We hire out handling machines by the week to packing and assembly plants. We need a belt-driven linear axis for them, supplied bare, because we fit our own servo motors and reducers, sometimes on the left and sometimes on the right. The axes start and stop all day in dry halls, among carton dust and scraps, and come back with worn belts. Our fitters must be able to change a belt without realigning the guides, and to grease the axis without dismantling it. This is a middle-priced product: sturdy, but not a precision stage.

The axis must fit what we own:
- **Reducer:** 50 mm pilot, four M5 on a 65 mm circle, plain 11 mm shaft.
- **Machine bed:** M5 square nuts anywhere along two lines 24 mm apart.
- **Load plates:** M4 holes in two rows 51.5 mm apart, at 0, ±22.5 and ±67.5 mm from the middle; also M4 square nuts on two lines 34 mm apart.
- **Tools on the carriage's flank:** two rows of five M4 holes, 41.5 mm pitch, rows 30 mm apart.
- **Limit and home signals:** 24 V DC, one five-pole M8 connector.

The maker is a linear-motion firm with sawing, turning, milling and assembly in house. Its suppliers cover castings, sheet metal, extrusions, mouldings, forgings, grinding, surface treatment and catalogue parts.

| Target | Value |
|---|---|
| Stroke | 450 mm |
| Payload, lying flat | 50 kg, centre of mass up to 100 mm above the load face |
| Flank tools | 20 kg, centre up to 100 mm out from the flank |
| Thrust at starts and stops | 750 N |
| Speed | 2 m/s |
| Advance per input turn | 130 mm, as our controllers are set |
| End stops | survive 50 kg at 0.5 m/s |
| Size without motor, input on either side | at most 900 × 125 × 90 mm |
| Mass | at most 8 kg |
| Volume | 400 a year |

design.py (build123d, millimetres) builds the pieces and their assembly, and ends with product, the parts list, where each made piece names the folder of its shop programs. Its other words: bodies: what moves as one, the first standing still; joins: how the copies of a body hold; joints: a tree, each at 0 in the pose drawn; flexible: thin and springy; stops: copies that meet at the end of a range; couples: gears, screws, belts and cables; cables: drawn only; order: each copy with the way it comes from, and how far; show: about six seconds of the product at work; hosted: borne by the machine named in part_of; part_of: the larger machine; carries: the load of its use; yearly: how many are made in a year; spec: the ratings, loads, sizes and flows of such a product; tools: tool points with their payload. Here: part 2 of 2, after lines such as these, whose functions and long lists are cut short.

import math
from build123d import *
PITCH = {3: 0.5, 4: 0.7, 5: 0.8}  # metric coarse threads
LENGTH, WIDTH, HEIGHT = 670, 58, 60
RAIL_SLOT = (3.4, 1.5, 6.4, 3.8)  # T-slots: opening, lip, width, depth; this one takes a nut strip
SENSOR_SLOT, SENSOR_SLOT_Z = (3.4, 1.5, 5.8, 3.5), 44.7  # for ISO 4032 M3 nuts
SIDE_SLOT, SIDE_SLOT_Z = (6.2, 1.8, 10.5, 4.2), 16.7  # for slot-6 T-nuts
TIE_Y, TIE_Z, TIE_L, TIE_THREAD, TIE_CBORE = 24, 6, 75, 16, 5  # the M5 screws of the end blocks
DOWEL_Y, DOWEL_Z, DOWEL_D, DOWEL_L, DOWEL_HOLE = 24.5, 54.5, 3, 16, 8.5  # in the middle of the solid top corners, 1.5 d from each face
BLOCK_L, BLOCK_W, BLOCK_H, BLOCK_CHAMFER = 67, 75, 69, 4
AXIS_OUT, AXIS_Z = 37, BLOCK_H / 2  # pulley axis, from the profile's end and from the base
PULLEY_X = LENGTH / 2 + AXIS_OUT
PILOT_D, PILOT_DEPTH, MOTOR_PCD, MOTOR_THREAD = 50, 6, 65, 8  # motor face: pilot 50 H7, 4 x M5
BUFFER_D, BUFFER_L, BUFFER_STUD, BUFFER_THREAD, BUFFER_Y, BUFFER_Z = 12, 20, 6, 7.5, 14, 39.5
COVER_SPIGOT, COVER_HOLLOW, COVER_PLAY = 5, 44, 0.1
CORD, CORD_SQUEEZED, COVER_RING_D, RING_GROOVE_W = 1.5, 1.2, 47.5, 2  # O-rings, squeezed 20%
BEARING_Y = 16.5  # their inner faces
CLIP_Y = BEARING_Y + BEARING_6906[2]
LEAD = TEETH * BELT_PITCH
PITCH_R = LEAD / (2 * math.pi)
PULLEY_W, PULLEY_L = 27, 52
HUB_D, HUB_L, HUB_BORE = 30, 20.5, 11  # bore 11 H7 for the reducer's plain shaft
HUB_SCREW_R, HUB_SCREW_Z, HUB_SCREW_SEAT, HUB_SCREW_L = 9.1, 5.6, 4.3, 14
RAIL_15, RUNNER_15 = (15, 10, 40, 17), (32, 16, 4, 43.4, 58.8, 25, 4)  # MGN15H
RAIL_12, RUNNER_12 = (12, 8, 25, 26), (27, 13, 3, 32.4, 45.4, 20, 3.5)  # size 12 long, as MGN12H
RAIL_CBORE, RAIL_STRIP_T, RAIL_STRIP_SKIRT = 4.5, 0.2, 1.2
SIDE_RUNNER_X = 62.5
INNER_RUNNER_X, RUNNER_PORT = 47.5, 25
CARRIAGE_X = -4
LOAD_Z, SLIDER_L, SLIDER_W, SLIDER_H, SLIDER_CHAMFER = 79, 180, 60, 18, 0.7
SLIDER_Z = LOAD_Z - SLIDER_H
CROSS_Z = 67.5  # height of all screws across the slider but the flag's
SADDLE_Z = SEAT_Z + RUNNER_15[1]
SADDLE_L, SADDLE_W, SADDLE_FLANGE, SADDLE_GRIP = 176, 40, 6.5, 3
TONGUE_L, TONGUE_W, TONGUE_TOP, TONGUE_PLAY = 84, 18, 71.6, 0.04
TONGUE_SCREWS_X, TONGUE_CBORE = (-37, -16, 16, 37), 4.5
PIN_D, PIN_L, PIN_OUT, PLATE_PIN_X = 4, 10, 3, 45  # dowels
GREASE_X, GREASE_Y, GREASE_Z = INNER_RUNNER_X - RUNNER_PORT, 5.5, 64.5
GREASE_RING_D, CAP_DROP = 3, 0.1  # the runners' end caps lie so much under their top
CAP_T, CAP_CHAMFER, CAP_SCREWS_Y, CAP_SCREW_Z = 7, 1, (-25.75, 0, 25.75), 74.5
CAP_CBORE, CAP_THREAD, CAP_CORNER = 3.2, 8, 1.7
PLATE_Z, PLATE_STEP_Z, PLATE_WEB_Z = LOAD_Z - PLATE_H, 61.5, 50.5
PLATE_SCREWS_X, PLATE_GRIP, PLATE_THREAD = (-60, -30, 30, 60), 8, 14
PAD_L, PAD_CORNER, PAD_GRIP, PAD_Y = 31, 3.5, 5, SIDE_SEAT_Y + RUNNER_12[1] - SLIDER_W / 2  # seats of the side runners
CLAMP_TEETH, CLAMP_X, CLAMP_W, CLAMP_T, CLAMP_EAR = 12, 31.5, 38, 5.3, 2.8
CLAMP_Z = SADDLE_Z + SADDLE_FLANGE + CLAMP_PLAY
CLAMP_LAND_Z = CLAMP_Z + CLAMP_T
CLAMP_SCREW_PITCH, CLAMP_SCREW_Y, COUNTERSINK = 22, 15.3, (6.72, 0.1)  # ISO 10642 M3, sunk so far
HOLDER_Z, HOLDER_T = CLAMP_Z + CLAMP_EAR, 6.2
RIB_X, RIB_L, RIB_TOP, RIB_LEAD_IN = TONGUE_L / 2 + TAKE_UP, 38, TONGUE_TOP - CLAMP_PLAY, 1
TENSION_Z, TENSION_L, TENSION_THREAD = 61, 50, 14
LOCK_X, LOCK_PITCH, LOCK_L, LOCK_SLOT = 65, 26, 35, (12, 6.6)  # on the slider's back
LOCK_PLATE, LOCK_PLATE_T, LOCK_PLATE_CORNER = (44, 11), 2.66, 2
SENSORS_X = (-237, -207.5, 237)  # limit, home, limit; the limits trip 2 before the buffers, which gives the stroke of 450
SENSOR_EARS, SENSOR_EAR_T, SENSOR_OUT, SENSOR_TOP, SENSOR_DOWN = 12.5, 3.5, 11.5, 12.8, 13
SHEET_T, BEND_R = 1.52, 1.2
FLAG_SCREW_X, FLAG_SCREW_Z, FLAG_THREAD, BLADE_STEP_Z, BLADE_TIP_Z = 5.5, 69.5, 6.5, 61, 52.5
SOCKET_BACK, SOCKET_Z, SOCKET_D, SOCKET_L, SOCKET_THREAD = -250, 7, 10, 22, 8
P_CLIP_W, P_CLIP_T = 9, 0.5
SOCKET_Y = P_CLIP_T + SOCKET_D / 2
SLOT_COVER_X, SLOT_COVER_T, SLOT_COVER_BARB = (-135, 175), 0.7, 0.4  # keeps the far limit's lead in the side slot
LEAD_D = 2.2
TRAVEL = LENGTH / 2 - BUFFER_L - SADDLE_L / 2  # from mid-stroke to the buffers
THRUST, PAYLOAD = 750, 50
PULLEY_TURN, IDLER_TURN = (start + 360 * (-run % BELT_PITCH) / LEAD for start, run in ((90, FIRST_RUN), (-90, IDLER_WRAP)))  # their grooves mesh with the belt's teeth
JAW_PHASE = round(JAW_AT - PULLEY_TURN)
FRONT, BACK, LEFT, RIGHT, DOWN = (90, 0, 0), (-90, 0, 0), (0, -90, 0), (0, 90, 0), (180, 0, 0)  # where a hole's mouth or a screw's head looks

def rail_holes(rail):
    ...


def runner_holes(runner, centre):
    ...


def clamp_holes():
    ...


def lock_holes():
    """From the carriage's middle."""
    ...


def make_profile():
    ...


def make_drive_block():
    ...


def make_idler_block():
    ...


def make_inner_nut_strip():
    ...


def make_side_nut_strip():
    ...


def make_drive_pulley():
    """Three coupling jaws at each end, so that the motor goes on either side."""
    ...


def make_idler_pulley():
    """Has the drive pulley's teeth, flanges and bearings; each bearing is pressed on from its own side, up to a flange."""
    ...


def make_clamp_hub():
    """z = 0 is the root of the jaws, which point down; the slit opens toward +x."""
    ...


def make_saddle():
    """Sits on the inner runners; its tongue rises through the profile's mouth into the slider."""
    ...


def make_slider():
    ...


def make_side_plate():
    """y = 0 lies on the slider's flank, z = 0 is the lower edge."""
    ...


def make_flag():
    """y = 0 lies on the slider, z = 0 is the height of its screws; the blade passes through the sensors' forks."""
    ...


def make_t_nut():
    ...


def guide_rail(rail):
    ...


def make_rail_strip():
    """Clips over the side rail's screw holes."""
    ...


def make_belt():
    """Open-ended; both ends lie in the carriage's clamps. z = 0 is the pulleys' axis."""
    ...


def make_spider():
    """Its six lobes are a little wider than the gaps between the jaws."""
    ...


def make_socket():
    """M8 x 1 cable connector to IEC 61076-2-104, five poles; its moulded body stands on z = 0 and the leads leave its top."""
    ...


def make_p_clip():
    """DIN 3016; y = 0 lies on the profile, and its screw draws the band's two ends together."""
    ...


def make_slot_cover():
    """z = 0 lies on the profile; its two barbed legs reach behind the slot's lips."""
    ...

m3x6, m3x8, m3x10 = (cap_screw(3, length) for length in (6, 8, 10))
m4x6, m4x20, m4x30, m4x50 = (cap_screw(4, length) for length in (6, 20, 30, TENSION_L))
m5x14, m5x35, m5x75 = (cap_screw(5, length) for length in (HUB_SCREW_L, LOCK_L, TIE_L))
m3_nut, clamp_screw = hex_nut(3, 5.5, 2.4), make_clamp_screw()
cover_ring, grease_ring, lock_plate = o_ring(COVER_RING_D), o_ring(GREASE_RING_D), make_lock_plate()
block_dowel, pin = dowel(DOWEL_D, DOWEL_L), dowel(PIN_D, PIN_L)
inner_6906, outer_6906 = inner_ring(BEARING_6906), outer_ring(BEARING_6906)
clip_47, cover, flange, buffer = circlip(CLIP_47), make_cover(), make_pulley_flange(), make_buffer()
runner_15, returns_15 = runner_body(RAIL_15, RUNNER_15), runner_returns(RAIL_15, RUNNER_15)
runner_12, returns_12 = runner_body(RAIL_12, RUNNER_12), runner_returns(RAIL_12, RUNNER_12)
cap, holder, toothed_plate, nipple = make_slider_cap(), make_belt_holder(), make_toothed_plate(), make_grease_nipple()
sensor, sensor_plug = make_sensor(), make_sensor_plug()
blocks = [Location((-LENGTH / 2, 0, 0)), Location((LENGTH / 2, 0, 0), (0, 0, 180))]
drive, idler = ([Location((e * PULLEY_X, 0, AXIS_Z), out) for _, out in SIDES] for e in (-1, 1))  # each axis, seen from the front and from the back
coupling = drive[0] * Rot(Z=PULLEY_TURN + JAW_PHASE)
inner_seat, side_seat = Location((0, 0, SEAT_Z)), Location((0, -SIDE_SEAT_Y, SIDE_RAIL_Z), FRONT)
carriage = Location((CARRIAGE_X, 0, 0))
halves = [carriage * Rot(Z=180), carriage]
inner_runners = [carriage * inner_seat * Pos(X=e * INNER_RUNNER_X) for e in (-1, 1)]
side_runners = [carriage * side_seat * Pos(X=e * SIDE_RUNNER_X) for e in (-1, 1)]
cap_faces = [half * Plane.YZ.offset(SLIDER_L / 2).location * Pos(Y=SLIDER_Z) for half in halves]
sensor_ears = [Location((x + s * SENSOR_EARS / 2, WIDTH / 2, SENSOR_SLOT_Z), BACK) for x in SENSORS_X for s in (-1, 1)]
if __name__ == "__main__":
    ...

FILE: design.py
    closed_bores = (drive[1] * Rot(Z=180), *idler)  # each cover's notch looks toward its block's outer end
    clip_x = SOCKET_BACK - SOCKET_L / 2
    clip_hole = Location((clip_x, WIDTH / 2, SIDE_SLOT_Z), BACK)

    assembly = Compound(children=[
        Location() * make_profile(),  # Profile-1
        inner_seat * Pos(Z=-RAIL_SLOT[1]) * make_inner_nut_strip(),  # Inner nut strip-1
        side_seat * Pos(Z=-RAIL_SLOT[1]) * make_side_nut_strip(),  # Side nut strip-1
        inner_seat * guide_rail(RAIL_15),  # Inner rail-1
        side_seat * guide_rail(RAIL_12),  # Side rail-1
        *[inner_seat * Pos(x, 0, RAIL_15[1] - RAIL_CBORE) * m3x10 for x in rail_holes(RAIL_15)],  # Inner rail screw
        *[side_seat * Pos(x, 0, RAIL_12[1] - RAIL_CBORE) * m3x8 for x in rail_holes(RAIL_12)],  # Side rail screw
        side_seat * make_rail_strip(),  # Rail cover strip-1
        blocks[0] * make_drive_block(),  # Drive block-1
        blocks[1] * make_idler_block(),  # Idler block-1
        *[block * Location((TIE_CBORE - BLOCK_L, s * TIE_Y, TIE_Z), LEFT) * m5x75 for block in blocks for s in (-1, 1)],  # Block screw
        *[block * Location((-DOWEL_L / 2, s * DOWEL_Y, DOWEL_Z), RIGHT) * block_dowel for block in blocks for s in (-1, 1)],  # Block dowel
        *[block * Location((0, s * BUFFER_Y, BUFFER_Z), RIGHT) * buffer for block in blocks for s in (-1, 1)],  # Buffer
        *[side * Pos(Z=BLOCK_W / 2) * cover for side in closed_bores],  # Cover
        *[side * Pos(Z=(BLOCK_W - COVER_SPIGOT) / 2) * cover_ring for side in closed_bores],  # Cover O-ring
        *[side * Pos(Z=CLIP_Y) * clip_47 for side in (*drive, *idler)],  # Block circlip
        drive[0] * Rot(Z=PULLEY_TURN) * make_drive_pulley(),  # Drive pulley-1
        *[side * Pos(Z=PULLEY_W / 2) * flange for side in (*drive, *idler)],  # Pulley flange
        *[side * Pos(Z=BEARING_Y) * inner_6906 for side in drive],  # Drive bearing inner ring
        *[side * Pos(Z=BEARING_Y) * outer_6906 for side in drive],  # Drive bearing outer ring
        coupling * Pos(Z=PULLEY_L / 2) * make_spider(),  # Spider-1
        coupling * Pos(Z=BLOCK_W / 2) * make_clamp_hub(),  # Clamp hub-1
        coupling * Location((HUB_SCREW_R, -HUB_SCREW_SEAT, BLOCK_W / 2 + HUB_L - HUB_SCREW_Z), FRONT) * m5x14,  # Hub screw-1
        idler[0] * Rot(Z=IDLER_TURN) * make_idler_pulley(),  # Idler pulley-1
        *[side * Pos(Z=BEARING_Y) * inner_6906 for side in idler],  # Idler bearing inner ring
        *[side * Pos(Z=BEARING_Y) * outer_6906 for side in idler],  # Idler bearing outer ring
        Location((0, 0, AXIS_Z)) * make_belt(),  # Belt-1
        *[place * runner_15 for place in inner_runners],  # Inner runner
        *[place * returns_15 for place in inner_runners],  # Inner runner returns
        *[place * runner_12 for place in side_runners],  # Side runner
        *[place * returns_12 for place in side_runners],  # Side runner returns
        carriage * Pos(Z=SADDLE_Z) * make_saddle(),  # Saddle-1
        *[carriage * Pos(x, y, SADDLE_Z + SADDLE_GRIP) * m3x6 for x, y in runner_holes(RUNNER_15, INNER_RUNNER_X)],  # Saddle screw
        *[carriage * Pos(e * GREASE_X, GREASE_Y, SADDLE_Z - CAP_DROP + CORD_SQUEEZED / 2) * grease_ring for e in (-1, 1)],  # Grease O-ring
        carriage * Pos(Z=TONGUE_TOP + PIN_OUT - PIN_L) * pin,  # Saddle dowel-1
        *[half * Pos(CLAMP_X, 0, CLAMP_LAND_Z) * toothed_plate for half in halves],  # Toothed plate
        *[half * Pos(CLAMP_X, 0, HOLDER_Z) * holder for half in halves],  # Belt holder
        *[half * Location((CLAMP_X + x, y, CLAMP_Z + COUNTERSINK[1]), DOWN) * clamp_screw for half in halves for x, y in clamp_holes()],  # Clamp screw
        *[half * Location((RIB_X + RIB_L, 0, TENSION_Z), RIGHT) * m4x50 for half in halves],  # Tension screw
        *[carriage * Location((e * LOCK_X, SLIDER_W / 2, CROSS_Z), BACK) * lock_plate for e in (-1, 1)],  # Lock plate
        *[carriage * Location((e * x, SLIDER_W / 2 + LOCK_PLATE_T, CROSS_Z), BACK) * m5x35 for e in (-1, 1) for x in lock_holes()],  # Lock screw
        carriage * Pos(Z=SLIDER_Z) * make_slider(),  # Slider-1
        *[carriage * Location((x, SLIDER_W / 2 - TONGUE_CBORE, CROSS_Z), BACK) * m4x30 for x in TONGUE_SCREWS_X],  # Slider screw
        *[face * cap for face in cap_faces],  # Slider cap
        *[face * Pos(y, CAP_SCREW_Z - SLIDER_Z, CAP_T - CAP_CBORE) * m3x10 for face in cap_faces for y in CAP_SCREWS_Y],  # Cap screw
        carriage * Pos(0, -SLIDER_W / 2, PLATE_Z) * make_side_plate(),  # Side plate-1
        *[carriage * Location((e * PLATE_PIN_X, -SLIDER_W / 2 - PIN_OUT, CROSS_Z), BACK) * pin for e in (-1, 1)],  # Plate dowel
        *[carriage * Location((x, -SLIDER_W / 2 - PLATE_GRIP, CROSS_Z), FRONT) * m4x20 for x in PLATE_SCREWS_X],  # Plate screw
        *[carriage * side_seat * Pos(x, y, RUNNER_12[1] + PAD_GRIP) * m3x8 for x, y in runner_holes(RUNNER_12, SIDE_RUNNER_X)],  # Runner screw
        *[carriage * Location((e * GREASE_X, SLIDER_W / 2, GREASE_Z), BACK) * nipple for e in (-1, 1)],  # Grease nipple
        carriage * Pos(0, SLIDER_W / 2, FLAG_SCREW_Z) * make_flag(),  # Flag-1
        *[carriage * Location((e * FLAG_SCREW_X, SLIDER_W / 2 + SHEET_T, FLAG_SCREW_Z), BACK) * m3x6 for e in (-1, 1)],  # Flag screw
        *[Location((x, WIDTH / 2, SENSOR_SLOT_Z)) * sensor for x in SENSORS_X],  # Sensor
        *[Location((x, WIDTH / 2, SENSOR_SLOT_Z - SENSOR_DOWN)) * sensor_plug for x in SENSORS_X],  # Sensor plug
        *[ear * Pos(Z=SENSOR_EAR_T) * m3x8 for ear in sensor_ears],  # Sensor screw
        *[ear * Pos(Z=-SENSOR_SLOT[1] - 2.4) * m3_nut for ear in sensor_ears],  # Sensor nut
        Location((SOCKET_BACK - SOCKET_L, WIDTH / 2 + SOCKET_Y, SOCKET_Z), RIGHT) * make_socket(),  # Sensor socket-1
        Location((clip_x, WIDTH / 2, 0)) * make_p_clip(),  # P-clip-1
        clip_hole * Pos(Z=2 * P_CLIP_T) * m4x6,  # Clip screw-1
        clip_hole * Pos(Z=-SIDE_SLOT[1]) * make_t_nut(),  # T-nut-1
        Location((sum(SLOT_COVER_X) / 2, WIDTH / 2, SIDE_SLOT_Z), BACK) * make_slot_cover(),  # Slot cover-1
    ])


# ---------------------------------------------------------------- product

def copies(name, last, first=1):
    return [f"{name}-{k}" for k in range(first, last + 1)]


def put(names, way=None, travel=30, **more):
    return {"put": [names] if isinstance(names, str) else names, **({"from": way, "travel": travel} if way else {}), **more}


def made(material, finish, folder):
    return {"folder": folder, "material": material, "finish": finish}


def thread(male, d, start, end, pitch=None):
    return {"male": male, "d": d, "pitch": pitch or PITCH[d], "from": start, "to": end}


def runner_threads(runner):
    half, height = runner[5] / 2, runner[1]
    return [thread(False, 3, [x, y, height], [x, y, height - runner[6]]) for x in (-half, half) for y in (-half, half)]


def bearing(name, k):
    return [f"{name} bearing inner ring-{k}", f"{name} bearing outer ring-{k}"]


def lead(*points):
    return {"d": LEAD_D, "finish": "black rubber", "through": [["frame", list(at), list(way)] for at, way in points]}


UP, X, Y = [0, 0, 1], [1, 0, 0], [0, 1, 0]
MINUS_X, MINUS_Y, MINUS_Z = [-1, 0, 0], [0, -1, 0], [0, 0, -1]
HUB_SCREW_WAY = [math.sin(math.radians(PULLEY_TURN + JAW_PHASE)), 0, -math.cos(math.radians(PULLEY_TURN + JAW_PHASE))]
PLUG_Y, PLUG_Z = WIDTH / 2 + SENSOR_OUT / 2, SENSOR_SLOT_Z - SENSOR_DOWN - 5
SOCKET_AT, SLOT_Y = WIDTH / 2 + SOCKET_Y, WIDTH / 2 - SIDE_SLOT[1] - SIDE_SLOT[3] / 2
PULLEY_ENDS = (("Drive", 1, X), ("Idler", 3, MINUS_X))  # name, first copy of its paired pieces, way to the profile
SILVER, BLACK = "aluminium", "black anodised"
GUIDE_15, GUIDE_12 = "linear guide runner block MGN15H, ordered with top grease ports", "linear guide runner block, miniature size 12 long"

product = {
    "name": "Belt-driven linear module with side guide rail",
    "yearly": 400,
    "part_of": "handling machine",
    "pieces": {
        "Profile": made("aluminium 6063-T6", SILVER, "profile"),
        "Inner nut strip": made("mild steel S235", "zinc steel", "inner_nut_strip"),
        "Side nut strip": made("mild steel S235", "zinc steel", "side_nut_strip"),
        "Drive block": made("aluminium 6061-T6", BLACK, "drive_block"),
        "Idler block": made("aluminium 6061-T6", BLACK, "idler_block"),
        "Cover": made("aluminium 6061-T6", BLACK, "cover"),
        "Drive pulley": made("aluminium 6061-T6", BLACK, "drive_pulley"),
        "Pulley flange": made("aluminium 6061-T6", SILVER, "pulley_flange"),
        "Clamp hub": made("aluminium 7075-T6", SILVER, "clamp_hub"),
        "Idler pulley": made("aluminium 6061-T6", BLACK, "idler_pulley"),
        "Saddle": made("aluminium 6061-T6", SILVER, "saddle"),
        "Toothed plate": made("aluminium 6061-T6", SILVER, "toothed_plate"),
        "Belt holder": made("aluminium 6061-T6", SILVER, "belt_holder"),
        "Slider": made("aluminium 6063-T6", SILVER, "slider"),
        "Slider cap": made("acetal (POM)", "black plastic", "slider_cap"),
        "Side plate": made("aluminium 6061-T6", SILVER, "side_plate"),
        "Flag": made("steel DC01", "zinc steel", "flag"),
        "Lock plate": made("steel DC01", "zinc steel", "lock_plate"),
        "Inner rail": {"bought": "linear guide rail MGNR15 x 662, hardened and ground", "material": "bearing steel 100Cr6", "finish": "steel", "grams": 700},
        "Side rail": {"bought": "linear guide rail, miniature size 12 x 662, hardened and ground, recessed for its cover strip", "material": "bearing steel 100Cr6", "finish": "steel", "grams": 430},
        "Inner runner": {"bought": GUIDE_15, "material": "bearing steel 100Cr6", "finish": "steel", "grams": 84, "threads": runner_threads(RUNNER_15)},
        "Inner runner returns": {"bought": GUIDE_15, "material": "acetal (POM)", "finish": "black plastic", "grams": 8},
        "Side runner": {"bought": GUIDE_12, "material": "bearing steel 100Cr6", "finish": "steel", "grams": 50, "threads": runner_threads(RUNNER_12)},
        "Side runner returns": {"bought": GUIDE_12, "material": "acetal (POM)", "finish": "black plastic", "grams": 4},
        "Rail cover strip": {"bought": "clip-on cover strip for a size 12 guide rail", "material": "stainless spring steel 301", "finish": "steel", "grams": 14, "flexible": True},
        "Belt": {"bought": "open timing belt HTD 5M x 25, polyurethane with steel cords, 1555 long", "material": "TPU", "finish": "black rubber", "grams": 158},
        "Spider": {"bought": "jaw coupling spider 30 mm, six lobes, polyurethane 64 Shore D, 16 N m steady, 32 N m peak", "material": "TPU", "finish": "light grey plastic", "grams": 5},
        "Buffer": {"bought": "polyurethane buffer 12 x 20, 90 Shore A, with M4 x 6 stud", "material": "TPU", "finish": "black rubber", "grams": 4,
                   "threads": [thread(True, 4, [0, 0, 0], [0, 0, -BUFFER_STUD])]},
        **{f"{end} bearing {ring} ring": {"bought": "ball bearing 6906-2RS, 30 x 47 x 9", "material": "bearing steel 100Cr6", "finish": finish, "grams": grams}
           for end in ("Drive", "Idler") for ring, finish, grams in (("inner", "steel", 17), ("outer", "black rubber", 31))},  # the outer ring carries the seals
        "Block circlip": {"bought": "circlip DIN 472 47 x 1.75", "material": "spring steel", "finish": "blackened steel", "grams": 6, "flexible": True},
        "Grease nipple": {"bought": "grease nipple M4, straight", "material": "brass C360", "finish": "brass", "grams": 1, "threads": [thread(True, 4, [0, 0, 0], [0, 0, -4.5])]},
        "Sensor": {"bought": "slot photosensor, 4 mm gap, NPN, 5 to 24 V DC 15 mA, with socket", "material": "PBT-GF30", "finish": "black plastic", "grams": 3},
        "Sensor plug": {"bought": "keyed sensor plug, 4 poles, 24 V 1 A, with lead", "material": "PA6", "finish": "black plastic", "grams": 4},
        "Sensor socket": {"bought": "M8 cable connector, 5 poles, 30 V 3 A, moulded on the three leads", "material": "PA6", "finish": "black plastic", "grams": 7,
                          "threads": [thread(True, 8, [0, 0, 0], [0, 0, -SOCKET_THREAD], 1)], "hosted": True},  # only its thread goes into the host's plug; the P-clip holds it
        "P-clip": {"bought": "P-clip DIN 3016 10 x 9, for M4", "material": "steel DC01", "finish": "zinc steel", "grams": 2},
        "Slot cover": {"bought": "soft cover profile for slot 6, 310 long", "material": "TPU", "finish": "light grey plastic", "grams": 4},
        "T-nut": {"bought": "T-slot nut, slot 6, M4", "material": "mild steel S235", "finish": "zinc steel", "grams": 2.5, "threads": [thread(False, 4, [0, 0, 1], [0, 0, -3.2])]},
        "Runner screw": {"bought": "ISO4762 M3x8", "finish": "zinc steel"},
        "Plate screw": {"bought": "ISO4762 M4x20", "finish": "zinc steel"},
        "Hub screw": {"bought": f"ISO4762 M5x{HUB_SCREW_L}", "finish": "zinc steel"},
        # Screws on the carriage and the hub get thread locker; the tension and lock screws have a polyamide patch instead, so that they can be set again.
        **{name: {"bought": size} for name, size in {
            "Inner rail screw": "ISO4762 M3x10", "Side rail screw": "ISO4762 M3x8", "Saddle screw": "ISO4762 M3x6",
            "Sensor screw": "ISO4762 M3x8", "Flag screw": "ISO4762 M3x6", "Clamp screw": "ISO10642 M3x8", "Clip screw": "ISO4762 M4x6",
            "Lock screw": f"ISO4762 M5x{LOCK_L}", "Slider screw": "ISO4762 M4x30", "Tension screw": f"ISO4762 M4x{TENSION_L}",
            "Block screw": f"ISO4762 M5x{TIE_L}", "Cap screw": "ISO4762 M3x10", "Sensor nut": "ISO4032 M3", "Block dowel": f"ISO2338 {DOWEL_D}x{DOWEL_L}",
            "Cover O-ring": f"ORING {COVER_RING_D}x{CORD}", "Grease O-ring": f"ORING {GREASE_RING_D}x{CORD}",
            "Saddle dowel": f"ISO2338 {PIN_D}x{PIN_L}", "Plate dowel": f"ISO2338 {PIN_D}x{PIN_L}"}.items()},
    },
    "bodies": {
        "frame": ["Profile-1"],
        "carriage": ["Saddle-1", "Saddle dowel-1", "Slider-1", "Side plate-1", "Flag-1",
                     *[c for name, count in (("Inner runner", 2), ("Inner runner returns", 2), ("Side runner", 2), ("Side runner returns", 2), ("Saddle screw", 8),
                                             ("Toothed plate", 2), ("Belt holder", 2), ("Clamp screw", 12), ("Tension screw", 2), ("Lock plate", 2), ("Lock screw", 4), ("Grease O-ring", 2),
                                             ("Slider screw", 4), ("Slider cap", 2), ("Cap screw", 6), ("Plate dowel", 2), ("Plate screw", 4),
                                             ("Runner screw", 8), ("Grease nipple", 2), ("Flag screw", 2)) for c in copies(name, count)]],
        "drive pulley": ["Drive pulley-1", *copies("Pulley flange", 2), *copies("Drive bearing inner ring", 2), "Spider-1", "Clamp hub-1", "Hub screw-1"],
        "idler": ["Idler pulley-1", *copies("Pulley flange", 4, 3), *copies("Idler bearing inner ring", 2)],
    },
    "joins": [
        ["Rail cover strip-1", "Side rail-1", "clamp"],
        *[[f"Block dowel-{k}", "Drive block-1" if k < 3 else "Idler block-1", "press"] for k in range(1, 5)],
        *[[f"Cover O-ring-{k}", other, "press"] for k in (1, 2, 3) for other in (f"Cover-{k}", "Drive block-1" if k == 1 else "Idler block-1")],  # squeezed rubber
        *[pair for k in (1, 2) for pair in (
            [f"Drive bearing inner ring-{k}", "Drive pulley-1", "press"], [f"Idler bearing inner ring-{k}", "Idler pulley-1", "press"],
            [f"Plate dowel-{k}", "Slider-1", "press"])],
        ["Saddle dowel-1", "Saddle-1", "press"], ["Spider-1", "Drive pulley-1", "press"], ["Clamp hub-1", "Spider-1", "press"],
        *[[f"Sensor plug-{k}", f"Sensor-{k}", "press"] for k in (1, 2, 3)],  # they are plugged in and held by their contacts and a latch
        ["Sensor socket-1", "P-clip-1", "clamp"], ["Slot cover-1", "Profile-1", "snap"],
    ],
    "joints": [
        {"name": "travel", "type": "slide", "on": "frame", "moves": "carriage", "at": [CARRIAGE_X, 0, SADDLE_Z], "axis": X,
         "range": [-TRAVEL - CARRIAGE_X, TRAVEL - CARRIAGE_X]},
        {"name": "input", "type": "hinge", "on": "frame", "moves": "drive pulley", "at": [-PULLEY_X, 0, AXIS_Z], "axis": Y},
        {"name": "idler", "type": "hinge", "on": "frame", "moves": "idler", "at": [PULLEY_X, 0, AXIS_Z], "axis": Y},
    ],
    "stops": [{"joint": "travel", "at": -TRAVEL - CARRIAGE_X, "between": ["Saddle-1", "Buffer-1"]},
              {"joint": "travel", "at": TRAVEL - CARRIAGE_X, "between": ["Saddle-1", "Buffer-3"]}],
    # The belt is no closed loop on the frame: it is open, and both its ends travel with the carriage
    "couples": [
        {"follows": "travel", "drive": "input", "ratio": LEAD / 360, "between": ["Toothed plate-1", "Drive pulley-1"], "belt": "Belt-1"},
        {"follows": "idler", "drive": "input", "between": ["Idler pulley-1", "Drive pulley-1"], "belt": "Belt-1"},
    ],
    "tools": [{"on": "Slider-1", "at": [CARRIAGE_X, 0, LOAD_Z], "payload_kg": PAYLOAD}],  # in use it is bolted down by its base slots, behind the host's guard
    # One rail: 24 V DC, 45 mA, fused in the host machine, through the M8 socket (pin 1 +24 V, pin 3 0 V).
    # Sensor-1, limit at the drive end: first lead, NPN output on pin 2, to the host's reverse-limit input.
    # Sensor-2, home: second lead, NPN output on pin 4, to the host's home input.
    # Sensor-3, limit at the idler end: third lead, along the lower side slot, NPN output on pin 5, to the host's forward-limit input.
    # Each lead has three cores of 0.14 mm2. The limits conduct while their beam is clear, so a broken lead stops the axis.
    # Motor, brake, encoder, servo driver and stop button belong to the host machine.
    "cables": [
        lead(((SENSORS_X[0], PLUG_Y, PLUG_Z), MINUS_Z), ((SOCKET_BACK, SOCKET_AT, SOCKET_Z + 2.4), MINUS_X)),
        lead(((SENSORS_X[1], PLUG_Y, PLUG_Z), MINUS_Z), ((SENSORS_X[1] - 20, SOCKET_AT + 2, SOCKET_Z - 1.2), MINUS_X), ((SOCKET_BACK, SOCKET_AT + 2, SOCKET_Z - 1.2), MINUS_X)),
        lead(((SENSORS_X[2], PLUG_Y, PLUG_Z), MINUS_Z), ((SENSORS_X[2] - 10, PLUG_Y, SIDE_SLOT_Z), MINUS_X), ((SENSORS_X[2] - 55, SLOT_Y, SIDE_SLOT_Z), MINUS_X),
             ((SENSORS_X[1] + 65, SLOT_Y, SIDE_SLOT_Z), MINUS_X), ((SENSORS_X[1] + 35, WIDTH / 2 + 3, SIDE_SLOT_Z), MINUS_X),
             ((SENSORS_X[1], SOCKET_AT - 2, SOCKET_Z - 1.2), MINUS_X), ((SOCKET_BACK, SOCKET_AT - 2, SOCKET_Z - 1.2), MINUS_X)),
    ],
    "order": [
        put("Profile-1"),
        put(["Inner nut strip-1", "Side nut strip-1"], X, LENGTH + 10),
        put(copies("Sensor nut", 4), MINUS_X, 150),
        put(copies("Sensor nut", 6, 5), X, 130),
        put("T-nut-1", MINUS_X, 85),
        put("Side rail-1", MINUS_Y),  # the master rail, held down on its datum shoulder while its screws are tightened
        put(copies("Side rail screw", RAIL_12[3]), MINUS_Y),
        put("Rail cover strip-1", MINUS_Y, 10),
        put("Inner rail-1", UP, 45),
        put(copies("Inner rail screw", 11, 7), UP, 50),  # left slack, so that the rail floats
        {"group": "saddle", "steps": [
            put("Saddle-1"), put("Saddle dowel-1", UP, 15), put(copies("Grease O-ring", 2), MINUS_Z, 15),
            put(copies("Inner runner", 2) + copies("Inner runner returns", 2), MINUS_Z, 25), put(copies("Saddle screw", 8), UP, 40)]},
        put("@saddle", X, 450),
        put(copies("Side runner", 2) + copies("Side runner returns", 2), X, 450),
        {"group": "slider", "steps": [put("Slider-1"), put(copies("Plate dowel", 2), MINUS_Y, 15)]},
        put("@slider", UP),
        put(copies("Slider screw", 4), Y, 35),
        put("Side plate-1", MINUS_Y),
        put(copies("Plate screw", 4), MINUS_Y, 40),
        put(copies("Runner screw", 8), MINUS_Y, 40),  # they draw the carriage, and with it the floating rail, to the master
        put(copies("Inner rail screw", 6) + copies("Inner rail screw", RAIL_15[3], 12), UP, 50),  # the carriage is run along, and each screw is tightened next to it
        *[{"group": f"{end.lower()} shaft", "steps": [
            put(f"{end} pulley-1"), put(f"Pulley flange-{k}", MINUS_Y), put(f"Pulley flange-{k + 1}", Y),
            put(bearing(end, 1), MINUS_Y), put(bearing(end, 2), Y)]} for end, k, _ in PULLEY_ENDS],
        *[{"group": f"{end.lower()} end", "steps": [
            put(f"{end} block-1"), put(copies("Block dowel", k + 1, k), inward, 15), put(copies("Buffer", k + 1, k), inward, 15),
            put(f"Block circlip-{k + 1}", Y, 20), put(f"@{end.lower()} shaft", MINUS_Y, 80), put(f"Block circlip-{k}", MINUS_Y, 20)]} for end, k, inward in PULLEY_ENDS],
        # The belt is pushed through the lower passage, and each end is fed round its pulley while the block is still off the profile.
        # The clamps are screwed on the free ends there, and draw the belt in with them. It is listed after them
        *[step for k, way in ((1, MINUS_X), (2, X)) for step in (
            {"group": f"clamp {k}", "steps": [put(f"Belt holder-{k}"), put(f"Toothed plate-{k}", MINUS_Z), put(copies("Clamp screw", 6 * k, 6 * k - 5), MINUS_Z, 15)]},
            put(f"@clamp {k}", way, LENGTH / 2))],
        put("@drive end", MINUS_X), put(copies("Block screw", 2), MINUS_X, TIE_L + 5),
        put("@idler end", X), put(copies("Block screw", 4, 3), X, TIE_L + 5),
        put("Belt-1", in_place="threaded"),
        put("Tension screw-1", MINUS_X, TENSION_L + 15), put("Tension screw-2", X, TENSION_L + 15),  # drawn up to 750 N a run
        put(copies("Lock plate", 2), Y, 10), put(copies("Lock screw", 4), Y, LOCK_L + 5),
        put("Slider cap-1", MINUS_X), put(copies("Cap screw", 3), MINUS_X, 15),
        put("Slider cap-2", X), put(copies("Cap screw", 6, 4), X, 15),
        put(["Flag-1", *copies("Grease nipple", 2)], Y, 15), put(copies("Flag screw", 2), Y, 15),
        *[step for k, way in ((1, Y), (2, MINUS_Y), (3, Y)) for step in (
            {"group": f"cover {k}", "steps": [put(f"Cover-{k}"), put(f"Cover O-ring-{k}", [-v for v in way], 10)]}, put(f"@cover {k}", way, 15))],
        put("Spider-1", MINUS_Y), put("Clamp hub-1", MINUS_Y), put("Hub screw-1", HUB_SCREW_WAY),  # the screw stays slack until the host's shaft is in
        put(copies("Sensor", 3), Y, 15), put(copies("Sensor screw", 6), Y, 20),
        {"group": "socket", "steps": [put("P-clip-1"), put("Sensor socket-1", X, 30)]},
        put("@socket", Y, 20), put("Clip screw-1", Y, 20),
        put(copies("Sensor plug", 3), MINUS_Z, 10), put("Slot cover-1", Y, 10),
    ],
    "show": [{"move": {"input": -580}, "seconds": 1.5}, {"move": {"input": 600}, "seconds": 2.5}, {"move": {"input": 0}, "seconds": 1.5}],
    "carries": [{"on": ["Slider-1"], "newtons": 10 * PAYLOAD}],
    "spec": {
        "size": [804, 98.5, 79],
        "grams": 7200,
        "volts": 24,
        "loads": [{"joint": "travel", "newtons": THRUST}, {"joint": "input", "newton_metres": round(THRUST * PITCH_R / 1000, 1)}],
        "mates": [["Drive block-1", f"PCD {MOTOR_PCD}"], ["Sensor socket-1", "M8x1"]],
    },
}
